**Ball-screw linear module, 400 mm stroke**

**Who and why**
- Small machine builders need a ready driven axis for feeding, pressing and positioning.
- We sell through dealers. Buyers fit their own motor and switches with hex keys, without disturbing the screw's bearings.

**What it must do**
- Stroke 400 mm; at least 450 mm/s at 3,000 rpm
- Carry 10 kg lying flat, and a roll moment of 28 N m
- Withstand 1.4 N m at the screw's input, or 790 N of thrust, in both directions
- Push 690 N with a 400 W servo giving 1.27 N m continuously
- Repeat within 0.03 mm
- Survive an overrun at full speed with payload

**What it must fit**
- Servo face: 60 mm square, pilot 50 × 3 mm, four M4 screws on a 70 mm circle, shaft 14 × 30 mm
- Machine: slot-5 hammer nuts, placed anywhere along the base
- Tool plates: two M6 screws 66 mm apart and two 5 mm pins 40 mm apart on one line; small tools on slot nuts in two rows 32 mm apart
- Room for the buyer's switches along the stroke, and for a switch flag

**Limits**
- At most 750 mm long, 75 mm wide and 95 mm high over everything, without motor
- At most 5.5 kg

**Where it works**
- Indoors, behind the machine's guard, with dust and fine chips falling on it. Screw and nut stay covered at every position.

**Volume and cost**
- 400 a year
- Other strokes to order without new tooling
- Factory cost no more than €320

---

## What the numbers ask of the screw

At 3,000 rpm, 450 mm/s needs a lead of at least 9 mm. A 5 mm lead gives only 250 mm/s. A 20 mm lead at 90 % efficiency needs 790 × 0.020 / (2π × 0.9) = 2.8 N m, twice the permitted input. A 10 mm lead gives 500 mm/s and needs 1.4 N m.

I take a 12 × 10 screw. With a 10 mm root and 580 mm between its bearings, it whirls at 2.45 × 5,120 × 0.0025 / 0.58² ≈ 93 Hz, or 5,600 rpm. A rolled screw with a preloaded nut serves the cost aim better than a ground one.

## Where rail and screw go

| Choice | At the brief's limits | Result |
|---|---|---|
| Two rails, screw between | Blocks 34 + 34 and nut 25.5 = 93.5 mm wide | Over 75 mm |
| One rail, open screw beside it | 34 + 25.5 = 59.5 mm before clearances | Fits, but chips reach the screw |
| Screw in a slotted tube, rail on top | 66 mm wide, 86 mm high | Chosen |
| Bellows over the slot | At 5:1, 100 mm closed at each end, where about 30 is free: about 820 mm long | Over 750 mm |
| Steel band over the slot | Little added length | Chosen |

The profile is 45 × 45 mm with a 27 mm bore, set 4 mm toward the slot. Its length is 400 stroke + 108 for nut and carrier + 36 for two buffers + 19 reserve = 563 mm.

## Holding the table level

The table lies 56 mm above the screw. Full thrust at the table therefore makes a pitch moment of 790 × 0.056 = 44 N m. Two guide blocks 66 mm apart turn it into 670 N each; a single block would have to take it within its own 40 mm steel body.

The size 15 rail lies in a milled groove, against one flank. Nine M4 screws pull a steel strip up under the groove, which pinches the aluminium lips between strip and rail. At 3 N m each screw pulls about 3.75 kN. The two nearest the carriage resist 2 × 3.75 kN × 7 mm = 52.5 N m of roll, against 28.

## Getting the thrust out through the slot

Nut carrier, fin and driver are one piece, so no joint lies between the nut's seat and the carriage. The fin is 5 mm thick in a 6 mm slot, and 42 mm long. At its outer end it bends with 790 × 19 = 15 N m, which over 5 × 42² / 6 = 1,470 mm³ is 10 MPa. The bridge that joins it to the driver is the weaker place: its roots reach an estimated 60 MPa against a fatigue limit of 69, still to be tested. That limit is for bare, polished metal and anodising lowers it, so the bridge must first be thickened.

The driver's lug is a key in a pocket of the carriage, because the thrust yaws it with 790 × 27 = 21 N m. Two M10 set screws grip its ends. At 3 N m each presses with about 1.5 kN, so reversing thrust does not open the joint.

## Keeping the slot shut

Two magnetic strips hold the 12 mm band down. A saddle lifts it 8.8 mm through the driver, and oiled felts wipe it and press it down again. The curve's 45 mm radius bends the 0.15 mm band to 190,000 × 0.15 / (2 × 45.4) = 314 MPa, which spring strip takes elastically: full-hard 301 yields at about 965 MPa. Each pass bends it both ways, so its fatigue life needs a test.

The nut's grease nipple sits under the driver. Its duct runs through the fin to the nut's open end, so the profile needs no port and the nut can be greased anywhere along the stroke.

## Lining up the screw without precision-drilled ends

Close-fitting dowels would need holes drilled true to the rail in both ends of every profile. Instead, each end block has 0.2 mm of play all round on its dowels. The carriage is run to that end, the nut centres the block, and its screws are tightened. One end-block design serves both ends. Both choices serve the cost aim.

A back-to-back angular-contact pair holds the screw at the motor end; a floating 608 supports the other. The bearing plate nips the outer rings through a picked shim by only 0.01 to 0.02 mm, so that it still seats flat and the motor stands square.

## The buyer's motor

| Link | Needed | Available |
|---|---|---|
| Peak input | 1.4 N m | Buyer's drive, capped there |
| 690 N continuous | 690 × 0.01 / (2π × 0.9) = 1.22 N m, plus friction | 1.27 N m |
| Coupling | 1.4 N m | 2.5 N m |

Three spigots centre the motor on the screw. The coupling stays on the screw; the buyer bolts on his motor and tightens its hub through the housing's window.

## Pieces and how they are made

Three extrusion dies serve every stroke, since only the cut length changes. The two blue covers, 800 of each a year, justify moulds. The other aluminium pieces are milled, with no tooling to pay off over 400 modules.

| Piece | Material | Process and what it asks |
|---|---|---|
| Profile | 6063-T6 | Extruded with closed bore; seat and ends milled, slot last |
| Carriage, nut carrier | 6063-T6 | Extruded, sawn, milled; constant section |
| End blocks, bearing plate, coupling housing, motor flange | 6061-T6 | Milled; bearing seat, centring bores and motor pilot bored |
| Nut strip | S235 steel | Sawn flat bar, drilled, tapped |
| Spacer | C45 steel | Turned, faced parallel |
| Band clamps | 304 stainless | Laser-cut |
| Clamp covers, wiper caps | Acetal | Moulded; draft and thin walls |
| Band saddle | Acetal | Milled from plate |
| Buffers | TPU | Cut from tube |
| Felt wipers | Wool felt | Die-cut |

Rail, guide blocks, screw and nut, bearings, lock nut, coupling, band, magnetic strips, seals and screws are bought.

## Cables

The module carries none. The motor stands still, the T-slot in the profile's left side takes the buyer's switches, and two M3 holes in the carriage take his flag.

## Assembly and service

1. Fit magnetic strips, dowels, nut strip and rail to the profile.
2. Slide in screw, nut and carrier; add end blocks, loose, and the bearings.
3. Fit guide blocks and carriage, and clamp the lug.
4. Centre and tighten each end block.
5. Pick the shim; fit spacer, plate, lock nut and housing.
6. Feed in saddle and band; add wiper caps, clamps and covers.
7. Fit coupling and flange; grease and run in.

In service, the covers prise off for a new band. Three nipples grease blocks and nut.

## Check against the brief

- **Stroke:** met, 419 mm between buffers for 400.
- **Speed:** met, 500 mm/s at 3,000 rpm for 450.
- **10 kg and 28 N m:** to be tested. By the sum above the rail does not tip, but that leaves out the bending of the 1.3 mm lips under it, still to be worked out.
- **1.4 N m, 790 N:** not yet met; the bridge must be thickened, then tested.
- **690 N from 1.27 N m:** to be tested. Only 0.05 N m remains for seals and preload, and this may fall short; the nut's preload must then come down.
- **Repeatability:** to be tested.
- **Overrun:** to be tested. I estimate 8 J in 6 mm of buffer, of which the motor's push is 790 N × 6 mm = 4.7 J. The 8 J make an average of 1.3 kN on the buffer, above the rated thrust, so screw and bearings must be checked for the peak.
- **Size:** met, 677 × 66 × 86 mm within 750 × 75 × 95.
- **Mass:** estimated at 4.4 kg, nearer 4.7 when the pieces are added up, of 5.5 allowed; to be weighed.
- **Motor face, hammer nuts, tool plates, switches:** met, with a 50 mm pilot and M4 on 70 mm; a 5.5 mm base slot; M6 at 66 mm, pins at 40, slots at 32; side slot and flag holes. The counterbores of the block screws cut one lip of each table slot in four places, so slot nuts hold only between them.
- **Motor fitted with hex keys, bearings undisturbed:** met, by four M4 screws and one hub screw.
- **Screw and nut covered:** band and wipers cover them; to be tested in dust.
- **Other strokes:** met from the same dies; a longer screw must be checked again for whirl.
- **Cost:** not costed; quotes must be gathered and held against €320. The rolled screw, shared end block and self-centring assembly serve it.

Trade-offs, and what they leave open:
- The rail is open, with only the blocks' seals against chips. If these fail in the dust test, the blocks need scrapers.
- The motor flange hangs 7.5 mm below the mounting face, so it must overhang the machine's edge; buyers have yet to be asked whether it can.
- With one base slot, 28 N m over the 20 mm to the edge of the flat base asks for about 1.4 kN of nut preload, so several nuts are needed; the strength of the slot's 1.8 mm lips must set how many.
- The screw runs back under load, so an upright axis needs a motor brake.

design.py (build123d, millimetres) builds the pieces and their assembly, and ends with product, the parts list, where each made piece names the folder of its shop programs. Its other words: bodies: what moves as one, the first standing still; joins: how the copies of a body hold; joints: a tree, each at 0 in the pose drawn; flexible: thin and springy; stops: copies that meet at the end of a range; couples: gears, screws, belts and cables; order: each copy with the way it comes from, and how far; show: about six seconds of the product at work; stands: false if it is held, hung or bolted down; mounted: what a wall, door or bench holds; bends: pressed aside as the other moves; in_place: wound, tied or threaded where it sits; carries: the load of its use; yearly: how many are made in a year; spec: the ratings, loads, sizes and flows of such a product; tools: tool points with their payload; unit: two parts of one bought reducer or screw; tolerances: datums, sizes and fits that matter, by piece. Part 1 of 2:

FILE: design.py
"""Ball-screw linear module, size 45, 400 mm stroke, sold without motor.

The screw lies in the slotted bore of the profile. The nut carrier is one piece with the fin that
reaches through the slot and with the driver, which is keyed under the wing of the carriage; the
carriage runs on two ball blocks on the open top rail. y runs from the motor end to the far end.
The heights of the pieces count from the screw's axis, widths from the middle of the rail.

Rated for 1.4 N m at the coupling, which is 790 N of thrust: the buyer's drive caps the motor's
torque there, and his limit switches stop it before the buffers. Carriage and coupling are open,
so the axis runs behind the machine's guard.
The rail is the datum: the screw is set parallel to it by centring each end block on the nut.
Threads in metal are set with medium thread-locker.
"""
import math

from build123d import *


# Screws: pitch, clearance hole and counterbore by thread size
PITCH = {3: 0.5, 4: 0.7, 6: 1.0, 10: 1.5, 20: 1.0}
CLEARANCE = {3: 3.4, 4: 4.5}
COUNTERBORE = {3: 6, 4: 8}
TAP_RUN_OUT = 3  # pitches of core hole under a blind thread
DRILL_ANGLE = 140
LEAD_IN = 0.3  # chamfer of tapped and reamed mouths
EDGE = 0.5  # chamfer of bores, spigots and edges that show

# Profile
SIZE = 45
HALF = SIZE / 2
LENGTH = 563
CORNER_R = 2.5
GROOVE_AT, GROOVE_W, GROOVE_DEPTH = 18, 2, 1.5
AXIS_X = 4  # the screw lies toward the slot
BORE_D = 27
SLOT_W = 6
T_MOUTH, T_LIP = 5.5, 1.8  # for slot 5 hammer nuts, which go in through the mouth: the end blocks close the slots
T_WIDTH, T_DEPTH = 10.8, 6
SEAT_DEPTH, SEAT_PLAY = 1, 0.2  # the rail lies in a milled groove, against its left flank
SEAT_Z = HALF - SEAT_DEPTH
STRIP_LIP, STRIP_SLOT_DEPTH = 1.3, 5.3  # the nut strip's slot under the seat
PORT_AT, PORT_THREAD_DEPTH = 15.5, 12  # M4 screw ports
PORTS = [(i * PORT_AT, k * PORT_AT) for i in (-1, 1) for k in (-1, 1)]
DOWELS = [(9.5, k * 17.5) for k in (-1, 1)]
DOWEL_D, DOWEL_L, DOWEL_DEPTH = 3, 12, 7
CENTRING_PLAY = 0.2  # the dowels guide an end block on, and leave it this much all round to centre itself
DOWEL_HOLE_D = DOWEL_D + 2 * CENTRING_PLAY

# Cover band and its magnetic strips
BAND_W, BAND_T, BAND_END = 12, 0.15, 13
RECESS_W, RECESS_DEPTH = 12.6, 0.3
BAND_X = HALF - RECESS_DEPTH
MAGNET_W, MAGNET_T, MAGNET_GROOVE_W, MAGNET_GROOVE_DEPTH = 2, 1.5, 2.2, 1.7
MAGNET_AT = (RECESS_W - MAGNET_GROOVE_W) / 2
LIFT, LIFT_CREST, LIFT_FOOT = 8.8, 12, 51  # the band's wave inside the driver
LIFT_ANGLE = 2 * math.atan(LIFT / (LIFT_FOOT - LIFT_CREST))
LIFT_R = (LIFT_FOOT - LIFT_CREST) / 2 / math.sin(LIFT_ANGLE)

# Rail and blocks: size 15, low type (EGR15U, EGH15CA)
RAIL_L, RAIL_W, RAIL_H = 560, 15, 12.5
RAIL_FLANK = [(RAIL_W / 2 - less, z) for less, z in ((0.5, 0), (0, 0.5), (0, 3.2), (2.2, 5), (2.2, 7.2), (0, 9.4), (0, 11.4), (1.1, RAIL_H))]
RAIL_START = (LENGTH - RAIL_L) / 2
RAIL_PITCH, RAIL_FIRST = 60, 50
RAIL_HOLES = [RAIL_FIRST + k * RAIL_PITCH for k in range(9)]
RAIL_BORE_D, RAIL_BORE_DEPTH, RAIL_CAP_T = 7.5, 5.3, 1.1
STRIP_W, STRIP_T, STRIP_L = 10, 3.5, 520
STRIP_START = (RAIL_HOLES[0] + RAIL_HOLES[-1] - STRIP_L) / 2
GUIDE_W, GUIDE_H, GUIDE_GAP, GUIDE_L, GUIDE_PLAY = 34, 24, 4.5, 39.8, 0.05
GUIDE_HOLES, GUIDE_THREAD_DEPTH, GUIDE_AT = 26, 6, 33
GUIDE_CAP_L, GUIDE_SEAL_L = 6.5, 2
GUIDE_CAP_SCREWS = [(i * 8.5, 16) for i in (-1, 1)]
NIPPLE_Z, SIDE_PORT_D, SIDE_PORT_Z = 18.5, 3, 18
GUIDE_TOP = SEAT_Z + GUIDE_H

# Carriage
CARRIAGE_Y = 284
CARRIAGE_L = 106
TABLE_TOP, TABLE_LEFT, TABLE_RIGHT = 56, -26, 24
SKIRT_Z, WING_Z, WING_IN, WING_OUT = 34, 22, 23, 40
SHOULDER_Z = TABLE_TOP - (WING_OUT - TABLE_RIGHT)
CHANNEL_LEFT, CHANNEL_RIGHT = -GUIDE_W / 2, GUIDE_W / 2 + 0.5  # the left wall is milled, and lies on the blocks' reference sides
RELIEF_R = 0.6
TABLE_SLOT_AT = 16
TABLE_SLOT = [(2.7, 0), (2.7, -1.2), (4.7, -2.4), (4.7, -3.3), (2.8, -5.4)]
TABLE_SCREWS = [(i * GUIDE_HOLES / 2, j * GUIDE_AT + k * GUIDE_HOLES / 2) for i in (-1, 1) for j in (-1, 1) for k in (-1, 1)]
TABLE_BORE_D, TABLE_FLOOR = 8.4, 2.5  # the heads stay under the floor of the slots
TABLE_THREAD_AT, TABLE_DOWEL_AT, TABLE_DOWEL_D = 33, 20, 5
FLAG_AT, FLAG_Z, FLAG_THREAD_DEPTH = 5, 44.5, 5  # two M3 for the buyer's switch flag
THRUST_X, THRUST_Z, THRUST_L, THRUST_DEPTH, THRUST_LEAD_IN = 31, 32.5, 25, 28, 0.7  # two M10 set screws take the thrust; 3 N m, more would bow the table
HANGER_X, HANGER_FLOOR, HANGER_THREAD_DEPTH = 33.5, 2.5, 11  # an M4 screw draws the lug against the pocket's roof, 2.5 N m
POCKET_X, POCKET_W, POCKET_L, POCKET_R, POCKET_TOP = 31.5, 12, 62, 4.5, 38
LUG_W, LUG_L, LUG_R = POCKET_W - 0.03, 54, 2  # a key in the pocket, whose walls take the yaw of the thrust

# Driver, wiper caps, felt wipers and band saddle
DRIVER_OUT, DRIVER_TOP, DRIVER_BOTTOM = 39.5, 21.5, -8.5
DRIVER_FLOOR, TUNNEL_R = 36.5, 0.4  # of the band's channel
WIPER_T, WIPER_SCREW_AT, WIPER_SINK = 1.5, 24, 1.7
TONGUE_W, TONGUE_END, TONGUE_WALL, TONGUE_GAP, TONGUE_BOSS_D = 12, 20.5, 1.1, 0.8, 6
FELT_W, FELT_H, FELT_T, FELT_R = RECESS_W - 0.2, 5, 4, 0.5
FELT_SQUEEZE, FELT_PINCH = 0.6, 0.2  # between the band and the floor of its slot (about 3 N), and between the slot's walls
FELT_X, FELT_Y = BAND_X + BAND_T - 0.1, CARRIAGE_L / 2 - FELT_T / 2 + FELT_PINCH
FELT_FLOOR = BAND_X + BAND_T + FELT_H - FELT_SQUEEZE
SADDLE_L, SADDLE_W, SADDLE_BASE, SADDLE_PLAY = 70, 11.5, 24, 0.05
NOTCH_PLAY = 0.2  # of the saddle on the bridge
DRAFT = 1

# Ball screw 12 x 10; its nut is screwed into the carrier (M20 x 1, 15 N m)
SCREW_D, LEAD, TRACK_DEPTH, TRACK_ANGLE = 12, 10, 1, 84  # two starts; the angle that a ball track takes of the section
NUT_D, NUT_L, NUT_THREAD_D, NUT_THREAD_L = 25.5, 30, 20, 10
CARRIER_AF, CARRIER_FRONT, CARRIER_BACK, CARRIER_BORE_D = 24, -25, CARRIAGE_L / 2, 14
CARRIER_BEVEL, CARRIER_THREAD_DEPTH, CARRIER_CORE_DEPTH = 7, 11.5, 17
FIN_T, FIN_L, FIN_R, BRIDGE_OUT = 5, 42, 3, 28.5  # the fin ends in a bridge between the walls of the band's channel
BRIDGE_R, FIN_ROOT_R = 3, 0.8  # the roots that the thrust reverses through: bridge to those walls, fin to bridge
# Grease goes from a nipple under the driver through the fin into a chamber at the nut's open end. A wiper closes
# the chamber behind, so the way out is through the ball tracks, at any angle of the nut and any place of the carriage.
DUCT_D, DUCT_ANGLE, DUCT_MOUTH, GREASE_THREAD_DEPTH = 2.5, 45, (AXIS_X + (NUT_THREAD_D - PITCH[NUT_THREAD_D]) / 2, -11), 5
DUCT_WAY = (math.cos(math.radians(DUCT_ANGLE)), math.sin(math.radians(DUCT_ANGLE)), 0)
GREASE_X, GREASE_Z, GREASE_BOSS_L = (WING_IN + BRIDGE_OUT) / 2, DRIVER_BOTTOM - 2.5, 8  # the nipple's boss
DUCT_L = (GREASE_X - DUCT_MOUTH[0]) / DUCT_WAY[0]
GREASE_Y = DUCT_MOUTH[1] + DUCT_L * DUCT_WAY[1]
SCREW_WIPER_D, SCREW_WIPER_L, SCREW_WIPER_PRESS = 18, 4, 0.1  # its thin case is oversize like a shaft seal's (ISO 6194)
JOURNAL_D, JOURNAL_THREAD_L, STUB_D, STUB_L = 8, 10, 6, 11  # journals k5, stub h7

# End blocks: one piece for both ends
BLOCK_L, BLOCK_OUT, BLOCK_SLOPE_X, BLOCK_SLOPE_Z, BLOCK_BEVEL = 25, 30, 22, 19.5, 1
BLOCK_TOP = HALF - CENTRING_PLAY - 0.1  # once centred, block and housing still stand clear of the mounting face
BLOCK_RECESS_W = 25
BLOCK_BORE_DEPTH = 4.5  # of its screws' counterbores
BEARING_D, BEARING_W, BEARING_SEAT_Y, BLOCK_PASSAGE_D = 22, 7, -7.5, 18
BEARING_RINGS_D = 12.5, 12.7
BEARING_FRONT_D, BEARING_FRONT_DEPTH = 19, 0.5  # the narrow face of an angular-contact outer ring; the pair's wide faces meet
BEARING_SHIM_D, BEARING_SHIM_T = 16, 0.5  # its thickness is picked at assembly
NIP_LEAST, SHIM_STEP = 0.01, 0.01  # the plate nips the outer rings by no more than its screws close, so it seats flat on the block and the motor stands square
FLOAT_GAP = 2  # room for the far bearing to float
BUFFER_D, BUFFER_WALL, BUFFER_L, BUFFER_SEAT, BUFFER_SEAT_D = 24, 4, 20, 2, 24.4  # polyurethane, 90 Shore A: 8 J in 6 mm, clear of the screw
CLAMP_Y, CLAMP_SCREW_AT, CLAMP_THREAD_DEPTH = -6, 8, 6
CLAMP_W, CLAMP_H, CLAMP_T, CLAMP_R = 8, 21, 3, 0.5  # its screws take 0.4 N m
COVER_WALL, COVER_TOP, COVER_PLAY = 1.2, 1.5, 0.1
COVER_MOUTH = 1  # in both end walls: lets the band in, and a blade to prise the cover off
RIB_L, RIB_T, RIB_FOOT, RIB_GAP = 10, 0.9, 1.5, 0.7  # the clamp lies between one of the cover's ribs and an end wall
ARM_W, ARM_SLIT, BARB_OUT, BARB_CREST, BARB_LAND = 5, 1.5, 0.5, 0.8, 0.2  # the cover's two snap arms
CATCH_D, CATCH_W, CATCH_DEPTH, CATCH_RUN = 10, 1.5, 0.7, 2  # their grooves in the block
END_CAP_L, END_CAP_WALL = 4, 1

# Bearing plate, coupling housing and motor flange
PLATE_T, PLATE_HOLE_D, PLATE_SPIGOT = 4, 18, 3
SPIGOT_PLAY, SPIGOT_BAND, SPIGOT_POSITION = 0.01, 0.026, 0.02  # three spigots in H7 bores set the motor's pilot on the screw's axis
HOUSING_L, HOUSING_OUT, HOUSING_BEVEL, HOUSING_SLOPE_Z = 48, 28.5, 3, 19
HOUSING_BORE_D, HOUSING_WALL, HOUSING_THREAD_DEPTH = 36, 4, 9
HOUSING_SCREWS = [(x, k * z) for x, z in ((-17, 8.5), (16.5, 7.5)) for k in (-1, 1)]
WINDOW_H, WINDOW_R = 25, 4.5
FLANGE_SIZE, FLANGE_T, FLANGE_BEVEL, FLANGE_BORE_D = 60, 12, 1, 38
PILOT_D, PILOT_DEPTH, MOTOR_PCD, MOTOR_SHAFT_D, MOTOR_SHAFT_L = 50, 4, 70, 14, 30  # face of a 60 mm servo motor, 200 to 400 W
FLANGE_SPIGOT_D, FLANGE_SPIGOT, FLANGE_THREAD_DEPTH = 41, 2.5, 8
FLANGE_SCREWS = [(x, k * z) for x, z in ((-12, 17), (25, 12.5)) for k in (-1, 1)]
FLANGE_BORE_DEPTH = 7
PLATE_Y = -BLOCK_L
HOUSING_Y = PLATE_Y - PLATE_T
FLANGE_Y = HOUSING_Y - HOUSING_L
MOTOR_Y = FLANGE_Y - FLANGE_T
AXIS_Z = FLANGE_SIZE / 2  # the screw's height in the product

# Spacer, lock nut and double-disc coupling. The coupling stays on the screw, against the stub's shoulder. The buyer
# bolts his motor on, whose shaft ends flush in the long hub, and tightens that hub through the housing's window.
SPACER_D, SPACER_BORE_D, SPACER_L = 12, 8.05, 9.5
LOCK_NUT_AF, LOCK_NUT_L, LOCK_SCREW_L = 14, 6.5, 3
LOCK_NUT_Y = BEARING_SEAT_Y - 2 * BEARING_W - SPACER_L
COUPLING_D, DISC_GAP, COUPLING_SCREW_R, COUPLING_SEAT, COUPLING_TURN = 32, 2.5, 11.5, 3.5, 45
COUPLING_Y, MOTOR_HUB_SCREW_AT = MOTOR_Y + 6, 15
MOTOR_HUB_L, SCREW_HUB_L = MOTOR_Y + MOTOR_SHAFT_L - COUPLING_Y, STUB_L
CLIP_GROOVE_D, CLIP_T = 7.6, 0.8  # DIN 471 for a shaft of 8
FAR_SEAT = LENGTH - BEARING_SEAT_Y + FLOAT_GAP
THREAD_START = LOCK_NUT_Y + 2
STUB_START = THREAD_START - JOURNAL_THREAD_L
COUPLING_L = STUB_START - COUPLING_Y

# The carriage runs from buffer to buffer: 400 of stroke and a reserve at each end
TRAVEL_LOW = BUFFER_L - BUFFER_SEAT + NUT_L - CARRIER_FRONT - CARRIAGE_Y
TRAVEL_HIGH = LENGTH - BUFFER_L + BUFFER_SEAT - CARRIER_BACK - CARRIAGE_Y


def across(y):
    """The cross-section's plane at y: x to the right, z up, looking from the motor."""
    return Plane.XZ.offset(-y)


def facing(point, way):
    """The place of a hole's mouth or a screw's seat, whose outside lies toward way."""
    return Plane(origin=point, z_dir=way).location


LEFT, RIGHT, FRONT, BACK, UP, DOWN = (-1, 0, 0), (1, 0, 0), (0, -1, 0), (0, 1, 0), (0, 0, 1), (0, 0, -1)


def turned(points):
    """A body of revolution about z from its (radius, z) outline."""
    with BuildPart() as body:
        with BuildSketch(Plane.XZ):
            Polygon(*points, align=None)
        revolve(axis=Axis.Z)
    return body.part


def point_length(d):
    return d / 2 / math.tan(math.radians(DRILL_ANGLE / 2))


def core_depth(d, depth):
    return depth + TAP_RUN_OUT * PITCH[d]


def tapped_hole(d, depth):
    """A blind thread with its lead-in, and the core hole under it."""
    r, core, floor = d / 2, (d - PITCH[d]) / 2, core_depth(d, depth)
    return turned([(0, 0), (r + LEAD_IN, 0), (r, -LEAD_IN), (r, -depth), (core, -depth), (core, -floor), (0, -floor - point_length(2 * core))])


def drilled_hole(d, depth, lead_in=0):
    """A blind hole that ends in the drill's point."""
    mouth = [(d / 2 + lead_in, 0), (d / 2, -lead_in)] if lead_in else [(d / 2, 0)]
    return turned([(0, 0), *mouth, (d / 2, -depth), (0, -depth - point_length(d))])


def bore(d, depth, lead_in=0):
    """A flat-bottomed or through bore."""
    mouth = [(d / 2 + lead_in, 0), (d / 2, -lead_in)] if lead_in else [(d / 2, 0)]
    return turned([(0, 0), *mouth, (d / 2, -depth), (0, -depth)])


def spigot(d, length):
    return turned([(0, 0), (d / 2, 0), (d / 2, length - EDGE), (d / 2 - EDGE, length), (0, length)])


def both_sides(half):
    """An outline that is symmetric about x = 0, from its right half."""
    return [*half, *((-x, z) for x, z in reversed(half))]


def above_and_below(half):
    """An outline that is symmetric about z = 0, from its upper half."""
    return [*half, *((x, -z) for x, z in reversed(half))]


BLOCK_OUTLINE = above_and_below([(BLOCK_OUT, BLOCK_SLOPE_Z), (BLOCK_SLOPE_X, BLOCK_TOP), (BLOCK_BEVEL - HALF, BLOCK_TOP), (-HALF, BLOCK_TOP - BLOCK_BEVEL)])
HOUSING_OUTLINE = above_and_below([(HOUSING_OUT, HOUSING_SLOPE_Z), (BLOCK_SLOPE_X, BLOCK_TOP), (HOUSING_BEVEL - HALF, BLOCK_TOP), (-HALF, BLOCK_TOP - HOUSING_BEVEL)])
FLANGE_OUTLINE = [(AXIS_X + x, z) for x, z in above_and_below(both_sides([(FLANGE_SIZE / 2, FLANGE_SIZE / 2 - FLANGE_BEVEL), (FLANGE_SIZE / 2 - FLANGE_BEVEL, FLANGE_SIZE / 2)]))]
MOTOR_SCREWS = [(AXIS_X + MOTOR_PCD / 2 * math.cos(a), MOTOR_PCD / 2 * math.sin(a)) for a in map(math.radians, (45, 135, 225, 315))]


def wave(offset=0.0):
    """The band's way from the crest of its wave down to the profile, offset outward: (x, y) of
    the start, middle and end of the upper arc, then of the middle and end of the lower one."""
    upper = [(BAND_X + LIFT - LIFT_R + (LIFT_R + offset) * math.cos(a), LIFT_CREST + (LIFT_R + offset) * math.sin(a)) for a in (0, LIFT_ANGLE / 2, LIFT_ANGLE)]
    lower = [(BAND_X + LIFT_R - (LIFT_R - offset) * math.cos(a), LIFT_FOOT - (LIFT_R - offset) * math.sin(a)) for a in (LIFT_ANGLE / 2, 0)]
    return upper + lower


def beside_wave(offset, x, y_end):
    """The area between the wave, offset outward, and the line at x, for y from -y_end to y_end."""
    p = wave(offset)
    with BuildSketch() as area:
        with BuildLine():
            Line((p[0][0], 0), p[0])
            ThreePointArc(*p[:3])
            ThreePointArc(*p[2:])
            Polyline(p[4], (p[4][0], y_end), (x, y_end), (x, 0))
            mirror(about=Plane.XZ)
        make_face()
    return area.sketch


# ---------------------------------------------------------------- the fixed link

def t_slot(lip, depth):
    """A T-slot in a face at y = 0, which looks toward +y."""
    with BuildSketch() as slot:
        Rectangle(T_MOUTH, 2 * (depth - 1))
        with Locations((0, -(lip + depth) / 2)):
            RectangleRounded(T_WIDTH, depth - lip, 0.4)
    return slot.sketch


def profile_section():
    """As extruded: the bore is closed; the rail's seat and the slot are milled afterwards."""
    with BuildSketch() as section:
        RectangleRounded(SIZE, SIZE, CORNER_R)
        with PolarLocations(HALF, 4):
            with Locations((0, -GROOVE_AT), (0, GROOVE_AT)):
                RectangleRounded(2 * GROOVE_DEPTH, GROOVE_W, 0.6, mode=Mode.SUBTRACT)
        with Locations(Location((-HALF, 0), 90), Location((0, -HALF), 180)):  # left and underside
            add(t_slot(T_LIP, T_DEPTH), mode=Mode.SUBTRACT)
        with Locations((0, SEAT_Z)):
            add(t_slot(STRIP_LIP, STRIP_SLOT_DEPTH), mode=Mode.SUBTRACT)
        with Locations((AXIS_X, 0)):
            Circle(BORE_D / 2, mode=Mode.SUBTRACT)
        with Locations((HALF, 0)):  # the band lies in a recess, on two magnetic strips
            Rectangle(2 * RECESS_DEPTH, RECESS_W, mode=Mode.SUBTRACT)
        with Locations((BAND_X, -MAGNET_AT), (BAND_X, MAGNET_AT)):
            Rectangle(2 * MAGNET_GROOVE_DEPTH, MAGNET_GROOVE_W, mode=Mode.SUBTRACT)
        with Locations(*PORTS):
            Circle((4 - PITCH[4]) / 2, mode=Mode.SUBTRACT)
    return section.sketch


def make_profile():
    with BuildPart() as profile:
        with BuildSketch(across(0)):
            add(profile_section())
        extrude(amount=-LENGTH)
        with BuildSketch(across(0)):  # the fin's slot and the rail's seat
            with Locations((HALF, 0)):
                Rectangle(HALF, SLOT_W)
            with Locations((SEAT_PLAY / 2, HALF)):
                Rectangle(RAIL_W + SEAT_PLAY, 2 * SEAT_DEPTH)
        extrude(amount=-LENGTH, mode=Mode.SUBTRACT)
        for y, way in ((0, FRONT), (LENGTH, BACK)):
            with Locations(*(facing((x, y, z), way) for x, z in PORTS)):
                add(bore(4, PORT_THREAD_DEPTH, LEAD_IN), mode=Mode.SUBTRACT)
            with Locations(*(facing((x, y, z), way) for x, z in DOWELS)):
                add(bore(DOWEL_D, DOWEL_DEPTH, LEAD_IN), mode=Mode.SUBTRACT)
    return profile.part


def make_nut_strip():
    with BuildPart() as strip:
        Box(STRIP_W, STRIP_L, STRIP_T, align=(Align.CENTER, Align.MIN, Align.MAX))
        with Locations(*((0, y - STRIP_START) for y in RAIL_HOLES)):
            add(bore(4, STRIP_T, LEAD_IN), mode=Mode.SUBTRACT)
    return strip.part


def make_end_block():
    """Its face y = 0 lies on the profile. Turned over, it is the far block."""
    with BuildPart() as block:
        with BuildSketch(across(0)):
            Polygon(*BLOCK_OUTLINE, align=None)
        extrude(amount=BLOCK_L)
        chamfer(block.faces().filter_by(Axis.Y).edges(), LEAD_IN)
        with BuildSketch(across(0)):  # seat of the band and its cover
            with Locations((BLOCK_OUT, 0)):
                Rectangle(2 * (BLOCK_OUT - BAND_X), BLOCK_RECESS_W)
        extrude(amount=BLOCK_L, mode=Mode.SUBTRACT)
        with Locations(facing((AXIS_X, -BLOCK_L, 0), FRONT)):
            add(bore(BEARING_D, BLOCK_L + BEARING_SEAT_Y, EDGE), mode=Mode.SUBTRACT)
            add(bore(BLOCK_PASSAGE_D, BLOCK_L), mode=Mode.SUBTRACT)
        with Locations(facing((AXIS_X, 0, 0), BACK)):
            add(bore(BUFFER_SEAT_D, BUFFER_SEAT, EDGE), mode=Mode.SUBTRACT)
        with Locations(*(facing((x, -BLOCK_L, z), FRONT) for x, z in PORTS)):
            add(bore(COUNTERBORE[4], BLOCK_BORE_DEPTH), mode=Mode.SUBTRACT)
            add(bore(CLEARANCE[4], BLOCK_L), mode=Mode.SUBTRACT)
        with Locations(*(facing((x, -BLOCK_L, z), FRONT) for x, z in HOUSING_SCREWS)):
            add(tapped_hole(3, HOUSING_THREAD_DEPTH), mode=Mode.SUBTRACT)
        with Locations(*(facing((x, 0, z), BACK) for x, z in DOWELS)):
            add(drilled_hole(DOWEL_HOLE_D, DOWEL_DEPTH, LEAD_IN), mode=Mode.SUBTRACT)
        with Locations(*(facing((BAND_X, CLAMP_Y, k * CLAMP_SCREW_AT), RIGHT) for k in (-1, 1))):
            add(tapped_hole(3, CLAMP_THREAD_DEPTH), mode=Mode.SUBTRACT)
        with BuildSketch(Plane.YZ.offset(BAND_X)):  # grooves for the cover's barbs
            with Locations(*((-BLOCK_L / 2, k * (BLOCK_RECESS_W / 2 + CATCH_DEPTH - CATCH_D / 2)) for k in (-1, 1))):
                SlotCenterToCenter(CATCH_RUN, CATCH_D)
        extrude(amount=CATCH_W, mode=Mode.SUBTRACT)
    return block.part


def make_band_clamp():
    with BuildPart() as clamp:
        with BuildSketch():
            RectangleRounded(CLAMP_H, CLAMP_W, CLAMP_R)
            with Locations((-CLAMP_H / 2, 0), (CLAMP_H / 2, 0)):
                SlotCenterToCenter(CLAMP_H - 2 * CLAMP_SCREW_AT, CLEARANCE[3], mode=Mode.SUBTRACT)
        extrude(amount=CLAMP_T)
    return clamp.part


COVER_H = BLOCK_OUT - BAND_X
COVER_W, COVER_L = BLOCK_RECESS_W - 2 * COVER_PLAY, BLOCK_L - 2 * COVER_PLAY


def cover_outside():
    with BuildPart() as outside:
        with BuildSketch():
            RectangleRounded(COVER_W, COVER_L, 0.5)
        extrude(amount=BARB_CREST)
        extrude(outside.faces().sort_by(Axis.Z)[-1], amount=COVER_H - BARB_CREST, taper=DRAFT / 2)
        root, tip, top = COVER_W / 2 - 0.1, COVER_W / 2 + BARB_OUT, BARB_CREST + BARB_LAND
        with BuildSketch(Plane.XZ):  # barbs: a lead-in, and a back of 45 degrees that lets go when the cover is prised
            Polygon((root, 0), (tip, BARB_CREST), (tip, top), (root, top + tip - root), align=None)
            mirror(about=Plane.YZ)
        extrude(amount=ARM_W / 2, both=True)
    return outside.part


def make_clamp_cover():
    """The blue cover over the band's clamp; its rim lies on z = 0, and it fits either way round."""
    roof, rib = COVER_H - COVER_TOP, BLOCK_L / 2 + CLAMP_Y - CLAMP_W / 2 - RIB_GAP - RIB_T / 2
    with BuildPart() as cover:
        add(cover_outside())
        with BuildSketch():
            RectangleRounded(COVER_W - 2 * COVER_WALL, COVER_L - 2 * COVER_WALL, 0.8)
        extrude(amount=roof, taper=DRAFT / 2, mode=Mode.SUBTRACT)
        with BuildSketch(Plane.XY.offset(roof)):
            with Locations((0, -rib), (0, rib)):
                RectangleRounded(RIB_L, RIB_T, 0.3)
        extrude(amount=RIB_FOOT - roof, taper=DRAFT / 2)
        fillet(cover.faces().filter_by(Axis.Z).sort_by(Axis.Z)[-2].edges(), 0.4)
        with BuildSketch(Plane.YZ.offset(COVER_W / 2 - COVER_WALL)) as slits:  # they free the arms
            lean = roof * math.tan(math.radians(DRAFT))
            Polygon((ARM_W / 2, 0), (ARM_W / 2 + ARM_SLIT, 0), (ARM_W / 2 + ARM_SLIT - lean, roof), (ARM_W / 2 + lean, roof), align=None)
            fillet(slits.vertices().group_by(Axis.Y)[-1], 0.5)
            mirror(about=Plane.YZ)
        cut = extrude(slits.sketch, amount=2 * COVER_WALL, both=True, mode=Mode.SUBTRACT)
        mirror(cut, about=Plane.YZ, mode=Mode.SUBTRACT)
        with BuildSketch(Plane.XZ):
            RectangleRounded(RECESS_W, 2 * COVER_MOUTH, 0.4)
        extrude(amount=COVER_L, both=True, mode=Mode.SUBTRACT)
    return cover.part


def make_buffer():
    with BuildPart() as buffer:
        with BuildSketch():
            Circle(BUFFER_D / 2)
            Circle(BUFFER_D / 2 - BUFFER_WALL, mode=Mode.SUBTRACT)
        extrude(amount=BUFFER_L)
    return buffer.part


def make_bearing_plate():
    """One spigot presses the outer rings home through a shim, the other centres the housing."""
    with BuildPart() as plate:
        with BuildSketch(across(0)):
            Polygon(*HOUSING_OUTLINE, align=None)
        extrude(amount=PLATE_T)
        chamfer(plate.faces().sort_by(Axis.Y)[0].edges(), LEAD_IN)
        with Locations(facing((AXIS_X, 0, 0), BACK), facing((AXIS_X, -PLATE_T, 0), FRONT)):
            add(spigot(BEARING_D - SPIGOT_PLAY, PLATE_SPIGOT))
        with Locations(facing((AXIS_X, PLATE_SPIGOT, 0), BACK)):
            add(bore(PLATE_HOLE_D, PLATE_T + 2 * PLATE_SPIGOT), mode=Mode.SUBTRACT)
        with Locations(*(facing((x, 0, z), BACK) for x, z in HOUSING_SCREWS)):
            add(bore(CLEARANCE[3], PLATE_T), mode=Mode.SUBTRACT)
    return plate.part


def make_coupling_housing():
    """Its face y = 0 lies on the bearing plate."""
    with BuildPart() as housing:
        with BuildSketch(across(0)):
            Polygon(*HOUSING_OUTLINE, align=None)
        extrude(amount=HOUSING_L)
        with Locations(facing((AXIS_X, -HOUSING_L, 0), FRONT)):
            add(bore(HOUSING_BORE_D, HOUSING_L - HOUSING_WALL), mode=Mode.SUBTRACT)
            add(bore(FLANGE_SPIGOT_D, FLANGE_SPIGOT + LEAD_IN, LEAD_IN), mode=Mode.SUBTRACT)
        with Locations(facing((AXIS_X, 0, 0), BACK)):
            add(bore(BEARING_D, HOUSING_WALL, EDGE), mode=Mode.SUBTRACT)
        with Locations(*(facing((x, 0, z), BACK) for x, z in HOUSING_SCREWS)):
            add(bore(CLEARANCE[3], HOUSING_WALL), mode=Mode.SUBTRACT)
        with Locations(*(facing((x, -HOUSING_L, z), FRONT) for x, z in HOUSING_SCREWS[:2])):  # ways to the left screws
            add(bore(COUNTERBORE[3], HOUSING_L - HOUSING_WALL), mode=Mode.SUBTRACT)
        with Locations(*(facing((x, -HOUSING_L, z), FRONT) for x, z in FLANGE_SCREWS)):
            add(tapped_hole(3, FLANGE_THREAD_DEPTH), mode=Mode.SUBTRACT)
        with BuildSketch(Plane.YZ.offset(-HALF)):  # window to the clamp screws of both hubs
            with Locations((-HOUSING_L / 2, 0)):
                RectangleRounded(HOUSING_L - 2 * HOUSING_WALL, WINDOW_H, WINDOW_R)
        extrude(amount=HALF + AXIS_X - BEARING_D / 2, mode=Mode.SUBTRACT)
        chamfer(housing.faces().sort_by(Axis.X)[0].inner_wires()[0].edges(), EDGE)
    return housing.part


def make_motor_flange():
    """Its face y = 0 lies on the housing."""
    with BuildPart() as flange:
        with BuildSketch(across(0)):
            Polygon(*FLANGE_OUTLINE, align=None)
        extrude(amount=FLANGE_T)
        chamfer(flange.faces().filter_by(Axis.Y).edges(), LEAD_IN)
        with Locations(facing((AXIS_X, 0, 0), BACK)):
            add(spigot(FLANGE_SPIGOT_D - SPIGOT_PLAY, FLANGE_SPIGOT))
        with Locations(facing((AXIS_X, -FLANGE_T, 0), FRONT)):
            add(bore(PILOT_D, PILOT_DEPTH, EDGE), mode=Mode.SUBTRACT)
            add(bore(FLANGE_BORE_D, FLANGE_T + FLANGE_SPIGOT), mode=Mode.SUBTRACT)
        with Locations(*(facing((x, -FLANGE_T, z), FRONT) for x, z in FLANGE_SCREWS)):
            add(bore(COUNTERBORE[3], FLANGE_BORE_DEPTH), mode=Mode.SUBTRACT)
            add(bore(CLEARANCE[3], FLANGE_T), mode=Mode.SUBTRACT)
        with Locations(*(facing((x, -FLANGE_T, z), FRONT) for x, z in MOTOR_SCREWS)):
            add(bore(4, FLANGE_T, EDGE), mode=Mode.SUBTRACT)
    return flange.part


# ---------------------------------------------------------------- the moving link

def carriage_section():
    left, right = CHANNEL_LEFT, CHANNEL_RIGHT
    with BuildSketch() as section:
        Polygon((TABLE_LEFT + 1, TABLE_TOP), (TABLE_LEFT, TABLE_TOP - 2), (TABLE_LEFT, SKIRT_Z + 1.5), (TABLE_LEFT + 1.5, SKIRT_Z),
                (left - EDGE, SKIRT_Z), (left, SKIRT_Z + EDGE), (left, GUIDE_TOP), (right, GUIDE_TOP), (right, SKIRT_Z + EDGE), (right + EDGE, SKIRT_Z),
                (WING_IN - 1, SKIRT_Z), (WING_IN, SKIRT_Z - 1), (WING_IN, WING_Z), (WING_OUT, WING_Z), (WING_OUT, SHOULDER_Z), (TABLE_RIGHT, TABLE_TOP), align=None)
        with Locations((left + RELIEF_R, GUIDE_TOP), (right - RELIEF_R, GUIDE_TOP)):  # reliefs for the blocks' edges
            Circle(RELIEF_R, mode=Mode.SUBTRACT)
        with Locations((-TABLE_SLOT_AT, TABLE_TOP), (TABLE_SLOT_AT, TABLE_TOP)):
            Polygon(*both_sides(TABLE_SLOT[::-1]), align=None, mode=Mode.SUBTRACT)
    return section.sketch


def make_carriage():
    with BuildPart() as carriage:
        with BuildSketch(across(0)):
            add(carriage_section())
        extrude(amount=CARRIAGE_L / 2, both=True)
        with Locations(*((x, y, TABLE_TOP) for x, y in TABLE_SCREWS)):
            add(bore(TABLE_BORE_D, TABLE_TOP - GUIDE_TOP - TABLE_FLOOR, EDGE), mode=Mode.SUBTRACT)
            add(bore(CLEARANCE[4], TABLE_TOP - GUIDE_TOP), mode=Mode.SUBTRACT)
        with Locations(*((0, k * TABLE_THREAD_AT, TABLE_TOP) for k in (-1, 1))):
            add(bore(6, TABLE_TOP - GUIDE_TOP, EDGE), mode=Mode.SUBTRACT)
        with Locations(*((0, k * TABLE_DOWEL_AT, TABLE_TOP) for k in (-1, 1))):
            add(bore(TABLE_DOWEL_D, TABLE_TOP - GUIDE_TOP, LEAD_IN), mode=Mode.SUBTRACT)
        with BuildSketch(Plane.XY.offset(WING_Z)):  # takes the driver's lug
            with Locations((POCKET_X, 0)):
                RectangleRounded(POCKET_W, POCKET_L, POCKET_R)
        extrude(amount=POCKET_TOP - WING_Z, mode=Mode.SUBTRACT)
        chamfer(carriage.faces().sort_by(Axis.Z)[0].inner_wires()[0].edges(), EDGE)
        with Locations((HANGER_X, 0, TABLE_TOP)):
            add(bore(COUNTERBORE[4], TABLE_TOP - POCKET_TOP - HANGER_FLOOR), mode=Mode.SUBTRACT)
            add(bore(CLEARANCE[4], TABLE_TOP - POCKET_TOP), mode=Mode.SUBTRACT)
        with Locations(*(facing((THRUST_X, k * CARRIAGE_L / 2, THRUST_Z), (0, k, 0)) for k in (-1, 1))):
            add(bore(10, THRUST_DEPTH, THRUST_LEAD_IN), mode=Mode.SUBTRACT)
        with Locations(*(facing((TABLE_LEFT, k * FLAG_AT, FLAG_Z), LEFT) for k in (-1, 1))):
            add(tapped_hole(3, FLAG_THREAD_DEPTH), mode=Mode.SUBTRACT)
    return carriage.part


def felt_slot(wall=0.0):
    """The felt's room across the tongue, open toward the band; with wall, the plastic round it too."""
    with BuildPart() as slot:
        with BuildSketch(Plane.YZ.offset(FELT_FLOOR + wall)):
            with Locations((FELT_Y - (FELT_T - FELT_PINCH) / 2 - wall, 0)):
                Rectangle(2 * FELT_T, 2 * TONGUE_W, align=(Align.MIN, Align.CENTER))
        extrude(amount=-FELT_H - wall, taper=-DRAFT)
        fillet(slot.edges().filter_by(Axis.Z).group_by(Axis.X)[-1], 0.3 + wall)
    return slot.part


def wiper_outside():
    """End plate and solid tongue, drafted both ways from the tongue's back."""
    back, lip = Plane.YZ.offset(DRIVER_FLOOR), BAND_X + TONGUE_GAP
    with BuildPart() as outside:
        with BuildSketch(back):
            with Locations(((TONGUE_END + CARRIAGE_L / 2 + WIPER_T / 2) / 2, 0)):
                Rectangle(CARRIAGE_L / 2 + WIPER_T / 2 - TONGUE_END, TONGUE_W)
        extrude(amount=lip - DRIVER_FLOOR, taper=DRAFT)
        extrude(beside_wave(TONGUE_GAP, 0, CARRIAGE_L), amount=TONGUE_W, both=True, mode=Mode.SUBTRACT)
        add(felt_slot(), mode=Mode.SUBTRACT)
        with BuildSketch(back) as plate:
            with Locations((CARRIAGE_L / 2 + WIPER_T / 2, 0)):
                Rectangle(WIPER_T, -2 * DRIVER_BOTTOM)
        extrude(amount=lip - DRIVER_FLOOR, taper=DRAFT * 0.6)
        extrude(plate.sketch, amount=DRIVER_OUT - DRIVER_FLOOR, taper=DRAFT * 0.6)
        fillet(outside.edges().filter_by_position(Axis.X, FELT_FLOOR - 0.1, FELT_FLOOR + 0.1).sort_by(Axis.Y)[-1], 0.3)
    return outside.part


def wiper_hollow():
    """What the mould's core takes out of the tongue, beside the screw's hole."""
    start, end = TONGUE_END + TONGUE_WALL, CARRIAGE_L / 2 + 0.2
    with BuildPart() as hollow:
        with BuildSketch(Plane.YZ.offset(DRIVER_FLOOR)) as mouth:
            with Locations(((start + end) / 2, 0)):
                Rectangle(end - start, TONGUE_W - 2 * TONGUE_WALL)
            with Locations((WIPER_SCREW_AT, 0)):  # screw boss, joined to the end wall
                Circle(TONGUE_BOSS_D / 2, mode=Mode.SUBTRACT)
            fillet(mouth.vertices().filter_by(lambda v: abs(v.Y) > 1), 0.8)
        extrude(amount=BAND_X - DRIVER_FLOOR, taper=DRAFT)
        extrude(beside_wave(TONGUE_GAP + TONGUE_WALL, 0, CARRIAGE_L), amount=TONGUE_W, both=True, mode=Mode.SUBTRACT)
        add(felt_slot(TONGUE_WALL), mode=Mode.SUBTRACT)
        fillet(hollow.edges().filter_by(lambda e: e.bounding_box().max.X < DRIVER_FLOOR - 1 and (abs(e.center().Z) > 1 or e.center().X < FELT_FLOOR - 1)), 0.4)
    return hollow.part


def make_wiper_cap():
    """The blue cap of the driver; its hollow tongue covers the band's ramp and carries the felt."""
    with BuildPart() as cap:
        add(wiper_outside())
        add(wiper_hollow(), mode=Mode.SUBTRACT)
        with Locations(facing((DRIVER_FLOOR, WIPER_SCREW_AT, 0), RIGHT)):
            add(bore(3, DRIVER_FLOOR - BAND_X), mode=Mode.SUBTRACT)
    return cap.part


def make_felt_wiper():
    """Oiled wool felt at its free size. It wipes the band and presses it onto the magnets; the band's side is x = 0."""
    with BuildPart() as felt:
        with BuildSketch():
            RectangleRounded(FELT_H, FELT_W, FELT_R, align=(Align.MIN, Align.CENTER))
        extrude(amount=FELT_T)
    return felt.part


def make_band_saddle():
    """Sits astride the bridge, where the band holds it, and lifts the band off the slot."""
    with BuildPart() as saddle:
        extrude(beside_wave(-SADDLE_PLAY, 0, CARRIAGE_L), amount=SADDLE_W / 2, both=True)
        with Locations((SADDLE_BASE, 0, 0)):
            Box(2 * LIFT, SADDLE_L, SADDLE_W, align=(Align.MIN, Align.CENTER, Align.CENTER), mode=Mode.INTERSECT)
        with BuildSketch(Plane.YZ.offset(SADDLE_BASE)):  # the notch, between two legs that clear the bridge's roots
            Rectangle(FIN_L + 2 * (NOTCH_PLAY + BRIDGE_R), 2 * SADDLE_W)
            with Locations(*((k * (FIN_L / 2 + NOTCH_PLAY + SADDLE_L / 2), 0) for k in (-1, 1))):
                RectangleRounded(SADDLE_L, SADDLE_W, BRIDGE_R, mode=Mode.SUBTRACT)
        extrude(amount=BRIDGE_OUT - SADDLE_BASE, mode=Mode.SUBTRACT)
    return saddle.part


def carrier_section():
    """The nut's seat, the fin, and the driver with the band's tunnel."""
    a, b = CARRIER_AF / 2, CARRIER_AF / 2 - CARRIER_BEVEL
    with BuildSketch() as section:
        with Locations((AXIS_X, 0)):
            Polygon(*above_and_below(both_sides([(a, b), (b, a)])), align=None)
            Rectangle(WING_IN - AXIS_X, FIN_T, align=(Align.MIN, Align.CENTER))
            Circle(CARRIER_BORE_D / 2, mode=Mode.SUBTRACT)
        with Locations((WING_IN, DRIVER_BOTTOM)):
            Rectangle(DRIVER_OUT - WING_IN, DRIVER_TOP - DRIVER_BOTTOM, align=(Align.MIN, Align.MIN))
        fillet([section.vertices().sort_by_distance((WING_IN, k * FIN_T / 2, 0))[0] for k in (-1, 1)], FIN_ROOT_R)
        with Locations((BRIDGE_OUT, 0)):
            RectangleRounded(DRIVER_FLOOR - BRIDGE_OUT, RECESS_W, TUNNEL_R, align=(Align.MIN, Align.CENTER), mode=Mode.SUBTRACT)
    return section.sketch


def make_nut_carrier():
    """Carrier, fin and driver in one piece: no joint lies between the nut and the lug."""
    side = AXIS_X + CARRIER_AF / 2
    with BuildPart() as carrier:
        with BuildSketch(across(0)):
            add(carrier_section())
        extrude(amount=CARRIAGE_L / 2, both=True)
        with BuildSketch(across(CARRIER_FRONT)):  # room for the nut
            with Locations((AXIS_X, 0)):
                Rectangle(CARRIER_AF, CARRIER_AF)
        extrude(amount=CARRIAGE_L / 2, mode=Mode.SUBTRACT)
        with BuildSketch():  # before and behind the fin, the web is cut away
            with Locations((side, FIN_L / 2)):
                RectangleRounded(BRIDGE_OUT + 2 * FIN_R - side, CARRIAGE_L, FIN_R, align=(Align.MIN, Align.MIN))
            mirror(about=Plane.XZ)
        extrude(amount=FIN_T / 2 + FIN_ROOT_R, both=True, mode=Mode.SUBTRACT)
        with BuildSketch(Plane.YZ.offset(side + FIN_R)):  # and the band's channel is open toward the slot
            with Locations((FIN_L / 2, 0)):
                RectangleRounded(CARRIAGE_L, RECESS_W, BRIDGE_R, align=(Align.MIN, Align.CENTER))
            mirror(about=Plane.YZ)
        extrude(amount=BRIDGE_OUT - side, mode=Mode.SUBTRACT)
        with BuildSketch(Plane.XY.offset(DRIVER_TOP)):
            with Locations((POCKET_X, 0)):
                RectangleRounded(LUG_W, LUG_L, LUG_R)
        extrude(amount=POCKET_TOP - DRIVER_TOP)
        chamfer(carrier.faces().sort_by(Axis.Z)[-1].edges(), EDGE)
        with Locations((HANGER_X, 0, POCKET_TOP)):
            add(tapped_hole(4, HANGER_THREAD_DEPTH), mode=Mode.SUBTRACT)
        with Locations(*(facing((DRIVER_OUT, k * WIPER_SCREW_AT, 0), RIGHT) for k in (-1, 1))):
            add(bore(CLEARANCE[3], DRIVER_OUT - DRIVER_FLOOR, WIPER_SINK), mode=Mode.SUBTRACT)
        with Locations(facing((AXIS_X, CARRIER_FRONT, 0), FRONT)):
            add(bore(NUT_THREAD_D, CARRIER_THREAD_DEPTH, LEAD_IN), mode=Mode.SUBTRACT)
            add(bore(NUT_THREAD_D - PITCH[NUT_THREAD_D], CARRIER_CORE_DEPTH), mode=Mode.SUBTRACT)
            add(bore(SCREW_WIPER_D, CARRIER_CORE_DEPTH + SCREW_WIPER_L), mode=Mode.SUBTRACT)
        with Locations(facing((GREASE_X, GREASE_Y, GREASE_Z), DOWN)):
            Box(BRIDGE_OUT - WING_IN, GREASE_BOSS_L, DRIVER_BOTTOM - GREASE_Z, align=(Align.CENTER, Align.CENTER, Align.MAX))
            add(bore(3, GREASE_THREAD_DEPTH, LEAD_IN), mode=Mode.SUBTRACT)
            add(drilled_hole(DUCT_D, DUCT_D / 2 - GREASE_Z), mode=Mode.SUBTRACT)
        with Locations(facing(Vector(DUCT_MOUTH) - Vector(DUCT_WAY) * DUCT_D, -Vector(DUCT_WAY))):  # drilled through the thread's mouth, so it needs no plug
            add(drilled_hole(DUCT_D, DUCT_L + DUCT_D - EDGE), mode=Mode.SUBTRACT)
    return carrier.part


def make_spacer():
    inner, outer = SPACER_BORE_D / 2, SPACER_D / 2
    return turned([(inner + LEAD_IN, 0), (outer - LEAD_IN, 0), (outer, LEAD_IN), (outer, SPACER_L - LEAD_IN), (outer - LEAD_IN, SPACER_L),
                   (inner + LEAD_IN, SPACER_L), (inner, SPACER_L - LEAD_IN), (inner, LEAD_IN)])


# ---------------------------------------------------------------- bought units

def rail_section(play=0.0):
    with BuildSketch() as section:
        Polygon(*both_sides(RAIL_FLANK), align=None)
        if play:
            offset(amount=play, kind=Kind.INTERSECTION)
    return section.sketch


def make_rail():
    with BuildPart() as rail:
        with BuildSketch(across(0)):
            add(rail_section())
        extrude(amount=-RAIL_L)
        with Locations(*((0, y - RAIL_START, RAIL_H) for y in RAIL_HOLES)):
            add(bore(RAIL_BORE_D, RAIL_BORE_DEPTH), mode=Mode.SUBTRACT)
            add(bore(CLEARANCE[4], RAIL_H), mode=Mode.SUBTRACT)
    return rail.part


def make_rail_cap():  # 7.65 across until it is pressed in
    return bore(RAIL_BORE_D, RAIL_CAP_T)


def make_guide_block():
    with BuildPart() as block:
        with BuildSketch(across(0)):
            Polygon(*both_sides([(GUIDE_W / 2, GUIDE_GAP), (GUIDE_W / 2, GUIDE_H - 0.4), (GUIDE_W / 2 - 0.4, GUIDE_H), (4.5, GUIDE_H), (4.5, GUIDE_H - 0.5)]), align=None)
            add(rail_section(GUIDE_PLAY), mode=Mode.SUBTRACT)
        extrude(amount=GUIDE_L / 2, both=True)
        with Locations((0, 0, GUIDE_H)):
            with GridLocations(GUIDE_HOLES, GUIDE_HOLES, 2, 2):
                add(bore(4, GUIDE_THREAD_DEPTH + 1), mode=Mode.SUBTRACT)
        with Locations(*(facing((x, k * GUIDE_L / 2, z), (0, k, 0)) for x, z in GUIDE_CAP_SCREWS for k in (-1, 1))):
            add(bore(2, 4), mode=Mode.SUBTRACT)
    return block.part


def make_guide_cap():
    """Ball return and end seal of a guide block; its face y = 0 lies on the block."""
    with BuildPart() as cap:
        for y, length, less in ((0, GUIDE_CAP_L, 0.3), (-GUIDE_CAP_L, GUIDE_SEAL_L, 0.7)):
            with BuildSketch(across(y)) as section:
                Polygon(*both_sides([(GUIDE_W / 2 - less, GUIDE_GAP), (GUIDE_W / 2 - less, GUIDE_H - 3 * less)]), align=None)
                chamfer(section.vertices().group_by(Axis.Y)[-1], 0.8)
                add(rail_section(2 * GUIDE_PLAY), mode=Mode.SUBTRACT)
            extrude(amount=length)
        with Locations(*(facing((x, -GUIDE_CAP_L - GUIDE_SEAL_L, z), FRONT) for x, z in GUIDE_CAP_SCREWS)):
            add(bore(4.4, 1.5), mode=Mode.SUBTRACT)
            add(bore(2.2, GUIDE_CAP_L + GUIDE_SEAL_L), mode=Mode.SUBTRACT)
        with Locations(facing((0, -GUIDE_CAP_L - GUIDE_SEAL_L, NIPPLE_Z), FRONT)):
            add(bore(6.4, 1), mode=Mode.SUBTRACT)
            add(bore(4, GUIDE_CAP_L), mode=Mode.SUBTRACT)
        with Locations(*(facing((k * GUIDE_W / 2, -GUIDE_CAP_L / 2, SIDE_PORT_Z), (k, 0, 0)) for k in (-1, 1))):  # blind side ports
            add(bore(SIDE_PORT_D, 2), mode=Mode.SUBTRACT)
    return cap.part


NIPPLE_HEAD = [(1.6, 0), (1.6, 3.6), (2.2, 4.3), (2.3, 5), (2, 5.8), (1.2, 6.5), (0.5, 6.5), (0.5, 6.2), (0, 6.2)]


def make_grease_nipple():
    with BuildPart() as nipple:
        add(turned([(0, -4), (2, -4), (2, 0), *NIPPLE_HEAD]))
        with BuildSketch():
            RegularPolygon(2.5, 6, major_radius=False)
        extrude(amount=3)
    return nipple.part


def make_elbow_nipple():
    """Its thread points up from z = 0; it is set in thread sealant with its head toward +x."""
    with BuildPart() as nipple:
        Box(5, 5, 7, align=(Align.CENTER, Align.CENTER, Align.MAX))
        Cylinder(1.5, 4, align=(Align.CENTER, Align.CENTER, Align.MIN))
        with Locations(facing((2.5, 0, -4.5), RIGHT)):
            add(turned([(0, 0), *NIPPLE_HEAD]))
    return nipple.part


def make_band():
    with BuildPart() as band:
        with Locations((0, CARRIAGE_Y)):
            add(extrude(beside_wave(BAND_T, 0, LENGTH), amount=BAND_W / 2, both=True, mode=Mode.PRIVATE))
            add(extrude(beside_wave(0, -1, LENGTH), amount=BAND_W, both=True, mode=Mode.PRIVATE), mode=Mode.SUBTRACT)
        with Locations((HALF, LENGTH / 2, 0)):
            Box(SIZE, LENGTH + 2 * BAND_END, SIZE, mode=Mode.INTERSECT)
    return band.part


def make_magnetic_strip():
    with BuildPart() as strip:
        Box(MAGNET_T, LENGTH - 1, MAGNET_W, align=(Align.MIN, Align.CENTER, Align.CENTER))
    return strip.part


def make_ball_screw():
    """Along z, which counts like the product's y."""
    body, journal, stub, groove = SCREW_D / 2, JOURNAL_D / 2, STUB_D / 2, CLIP_GROOVE_D / 2
    tip, clip, half = STUB_START - STUB_L, FAR_SEAT + BEARING_W, math.radians(TRACK_ANGLE / 2)
    turns, x, y = round((FAR_SEAT - BEARING_SEAT_Y) / LEAD), body * math.cos(half), body * math.sin(half)
    with BuildSketch() as section:
        with BuildLine():
            for k in (-1, 1):
                ThreePointArc((k * x, -y), (k * (body - TRACK_DEPTH), 0), (k * x, y))
                ThreePointArc((-x, k * y), (0, k * body), (x, k * y))
        make_face()
    one_turn = Solid.extrude_linear_with_rotation(section.face(), (0, 0, 0), (0, 0, LEAD), 360)
    with BuildPart() as shaft:
        add(turned([(0, tip), (stub - EDGE, tip), (stub, tip + EDGE), (stub, STUB_START), (journal - EDGE, STUB_START), (journal, STUB_START + EDGE),
                    (journal, BEARING_SEAT_Y), (0, BEARING_SEAT_Y)]))
        add(turned([(0, FAR_SEAT), (journal, FAR_SEAT), (journal, clip), (groove, clip), (groove, clip + CLIP_T + 0.1),
                    (journal, clip + CLIP_T + 0.1), (journal, clip + 2.2), (journal - LEAD_IN, clip + 2.5), (0, clip + 2.5)]))
        with Locations(*((0, 0, BEARING_SEAT_Y + k * LEAD) for k in range(turns))):  # the tracks run from shoulder to shoulder
            add(one_turn)
    return shaft.part


def make_ball_nut():
    """Its shoulder lies on z = 0, its thread points to -z. It has a wiper at its outer end only, and takes its grease at the threaded one."""
    inner, outer, thread = SCREW_D / 2 + 0.05, NUT_D / 2, NUT_THREAD_D / 2
    with BuildPart() as nut:
        add(turned([(inner, -NUT_THREAD_L), (thread - EDGE, -NUT_THREAD_L), (thread, EDGE - NUT_THREAD_L), (thread, 0), (outer, 0),
                    (outer, NUT_L - EDGE), (outer - EDGE, NUT_L), (inner, NUT_L)]))
        with Locations(facing((0, outer, NUT_L - 5), BACK)):  # for the hook spanner
            add(bore(3.2, 3), mode=Mode.SUBTRACT)
    return nut.part

def make_screw_wiper():
    inner, outer = SCREW_D / 2 + 0.05, (SCREW_WIPER_D + SCREW_WIPER_PRESS) / 2
    return turned([(inner, 0), (outer - EDGE, 0), (outer, EDGE), (outer, SCREW_WIPER_L), (inner, SCREW_WIPER_L)])


def make_inner_ring():
    inner, outer = JOURNAL_D / 2, BEARING_RINGS_D[0] / 2
    return turned([(inner, 0), (outer, 0), (outer, BEARING_W), (inner, BEARING_W)])


def make_outer_ring():
    inner, outer = BEARING_RINGS_D[1] / 2, BEARING_D / 2
    return turned([(inner, 0), (outer - 0.3, 0), (outer, 0.3), (outer, BEARING_W - 0.3), (outer - 0.3, BEARING_W), (inner, BEARING_W)])


def make_angular_outer_ring():
    """Its wide face lies on z = 0."""
    with BuildPart() as ring:
        add(make_outer_ring())
        with Locations((0, 0, BEARING_W)):
            add(bore(BEARING_FRONT_D, BEARING_FRONT_DEPTH), mode=Mode.SUBTRACT)
    return ring.part


def make_bearing_shim():
    inner, outer = BEARING_SHIM_D / 2, BEARING_D / 2 - 0.05
    return turned([(inner, 0), (outer, 0), (outer, BEARING_SHIM_T), (inner, BEARING_SHIM_T)])


def make_end_cap():  # a steel cup in a rubber skin, 0.2 larger until it is pressed in
    """Closes the far block's bearing seat; its outer face lies on z = 0."""
    r, inner = BEARING_D / 2, BEARING_D / 2 - END_CAP_WALL
    return turned([(0, 0), (r - LEAD_IN, 0), (r, -LEAD_IN), (r, EDGE - END_CAP_L), (r - LEAD_IN, -END_CAP_L), (inner, -END_CAP_L), (inner, -END_CAP_WALL), (0, -END_CAP_WALL)])


def make_lock_nut():
    with BuildPart() as nut:
        with BuildSketch():
            Rectangle(LOCK_NUT_AF, LOCK_NUT_AF)
            Circle(LOCK_NUT_AF / 2 + 1.5, mode=Mode.INTERSECT)
            Circle(JOURNAL_D / 2, mode=Mode.SUBTRACT)
        extrude(amount=LOCK_NUT_L)
        with Locations(facing((-LOCK_NUT_AF / 2, 0, LOCK_NUT_L / 2), LEFT), facing((0, LOCK_NUT_AF / 2, LOCK_NUT_L / 2), BACK)):
            add(bore(3, LOCK_NUT_AF / 2), mode=Mode.SUBTRACT)
    return nut.part


def make_circlip():
    r = CLIP_GROOVE_D / 2
    with BuildPart() as clip:
        with BuildSketch():
            with Locations((-0.3, 0)):
                Circle(r + 1.2)
            with Locations((r + 1.3, -1.6), (r + 1.3, 1.6)):  # eyes for the pliers
                Circle(1.3)
                Circle(0.6, mode=Mode.SUBTRACT)
            Circle(r, mode=Mode.SUBTRACT)
            with Locations((r, 0)):
                Rectangle(2 * r, 0.8, mode=Mode.SUBTRACT)
        extrude(amount=CLIP_T)
    return clip.part


# Each hub's clamp screw: the side of its slit and its height in the coupling
HUB_SCREWS = [(1, -MOTOR_HUB_SCREW_AT), (-1, SCREW_HUB_L / 2 - COUPLING_L)]


def make_coupling():
    """Two slit hubs, two disc packs and a middle ring; its end toward the motor is z = 0."""
    middle, bevel = COUPLING_L - MOTOR_HUB_L - SCREW_HUB_L - 2 * DISC_GAP, 0.2
    hubs = [(0, MOTOR_HUB_L, MOTOR_SHAFT_D), (SCREW_HUB_L - COUPLING_L, SCREW_HUB_L, STUB_D)]
    with BuildPart() as coupling:
        for z, length, d in (*hubs, (-MOTOR_HUB_L - DISC_GAP, middle, MOTOR_SHAFT_D + 1)):
            add(turned([(d / 2 + EDGE, z), (COUPLING_D / 2 - EDGE, z), (COUPLING_D / 2, z - EDGE), (COUPLING_D / 2, z - length + EDGE),
                        (COUPLING_D / 2 - EDGE, z - length), (d / 2 + bevel, z - length), (d / 2, z - length + bevel), (d / 2, z - EDGE)]))
        for z, out in ((-MOTOR_HUB_L - DISC_GAP / 2, 1), (SCREW_HUB_L + DISC_GAP / 2 - COUPLING_L, -1)):  # disc packs and their bolts
            with BuildSketch(Plane.XY.offset(z)):
                Circle(COUPLING_D / 2 - 1)
                Circle(MOTOR_SHAFT_D / 2 + 0.5, mode=Mode.SUBTRACT)
            extrude(amount=0.3, both=True)
            for start, way in ((90, out), (0, -out)):
                with BuildSketch(Plane.XY.offset(z)):
                    with PolarLocations(COUPLING_SCREW_R, 2, start_angle=start):
                        Circle(2.5)
                extrude(amount=way * DISC_GAP / 2)
        with Locations((0, -COUPLING_SCREW_R), (0, COUPLING_SCREW_R)):
            add(bore(5, MOTOR_HUB_L / 2, LEAD_IN), mode=Mode.SUBTRACT)
        for (side, z), (face, length, _) in zip(HUB_SCREWS, hubs):
            with Locations((side * COUPLING_D / 2, 0, face - length / 2)):
                Box(COUPLING_D, 0.8, length, mode=Mode.SUBTRACT)
            with Locations(facing((side * COUPLING_SCREW_R, -COUPLING_D / 2, z), FRONT)):
                add(bore(COUNTERBORE[3], COUPLING_D / 2 - COUPLING_SEAT), mode=Mode.SUBTRACT)
                add(bore(CLEARANCE[3], COUPLING_D / 2), mode=Mode.SUBTRACT)
                add(bore(3, COUPLING_D), mode=Mode.SUBTRACT)
    return coupling.part


def screw(d, length, head, key, socket_depth):
    """A screw with a hexagon socket. head: its (radius, z) outline from the seat up."""
    with BuildPart() as body:
        add(turned([(0, -length), (d / 2 - 0.12 * d, -length), (d / 2, 0.12 * d - length), *head, (0, head[-1][1])]))
        with BuildSketch(Plane.XY.offset(head[-1][1])):
            RegularPolygon(key / 2, 6, major_radius=False)
        extrude(amount=-socket_depth, mode=Mode.SUBTRACT)
    return body.part


def make_cap_screw(d, length):  # ISO 4762
    r, key = {3: (2.75, 2.5), 4: (3.5, 3)}[d]
    return screw(d, length, [(d / 2, 0), (r, 0), (r, 0.9 * d), (r - 0.09 * d, d)], key, 0.55 * d)


def make_button_screw(d, length):  # ISO 7380
    r, key = 0.95 * d, {3: 2, 4: 2.5}[d]
    return screw(d, length, [(d / 2, 0), (r, 0), (r, 0.08 * d), (0.86 * d, 0.22 * d), (0.65 * d, 0.43 * d), (0.39 * d, 0.55 * d)], key, 0.33 * d)


def make_countersunk_screw(d, length):  # ISO 10642
    return screw(d, length, [(d / 2, -0.62 * d), (1.12 * d, 0)], 2, 0.44 * d)


def make_set_screw(d, length):  # ISO 4026
    return screw(d, length, [(d / 2, -0.05 * d), (0.45 * d, 0)], d / 2, 0.39 * length)


def make_pan_screw():  # ISO 7045 M2 x 10
    with BuildPart() as body:
        add(turned([(0, -10), (0.75, -10), (1, -9.75), (1, 0), (2, 0), (2, 0.7), (1.2, 1.6), (0, 1.6)]))
        with Locations((0, 0, 1.6)):
            Box(2.1, 0.5, 1.8, mode=Mode.SUBTRACT)
            Box(0.5, 2.1, 1.8, mode=Mode.SUBTRACT)
    return body.part


def make_dowel(d, length):  # ISO 2338
    r, c = d / 2, d / 10
    return turned([(0, 0), (r - c, 0), (r, c), (r, length - c), (r - c, length), (0, length)])


if __name__ == "__main__":
    base = Pos(0, 0, AXIS_Z)
    ends = [base, base * Pos(0, LENGTH, 0) * Rot(180, 0, 0)]  # drive end, far end
    slide = base * Pos(0, CARRIAGE_Y, 0)
    guides = [slide * Pos(0, k * GUIDE_AT, SEAT_Z) for k in (-1, 1)]
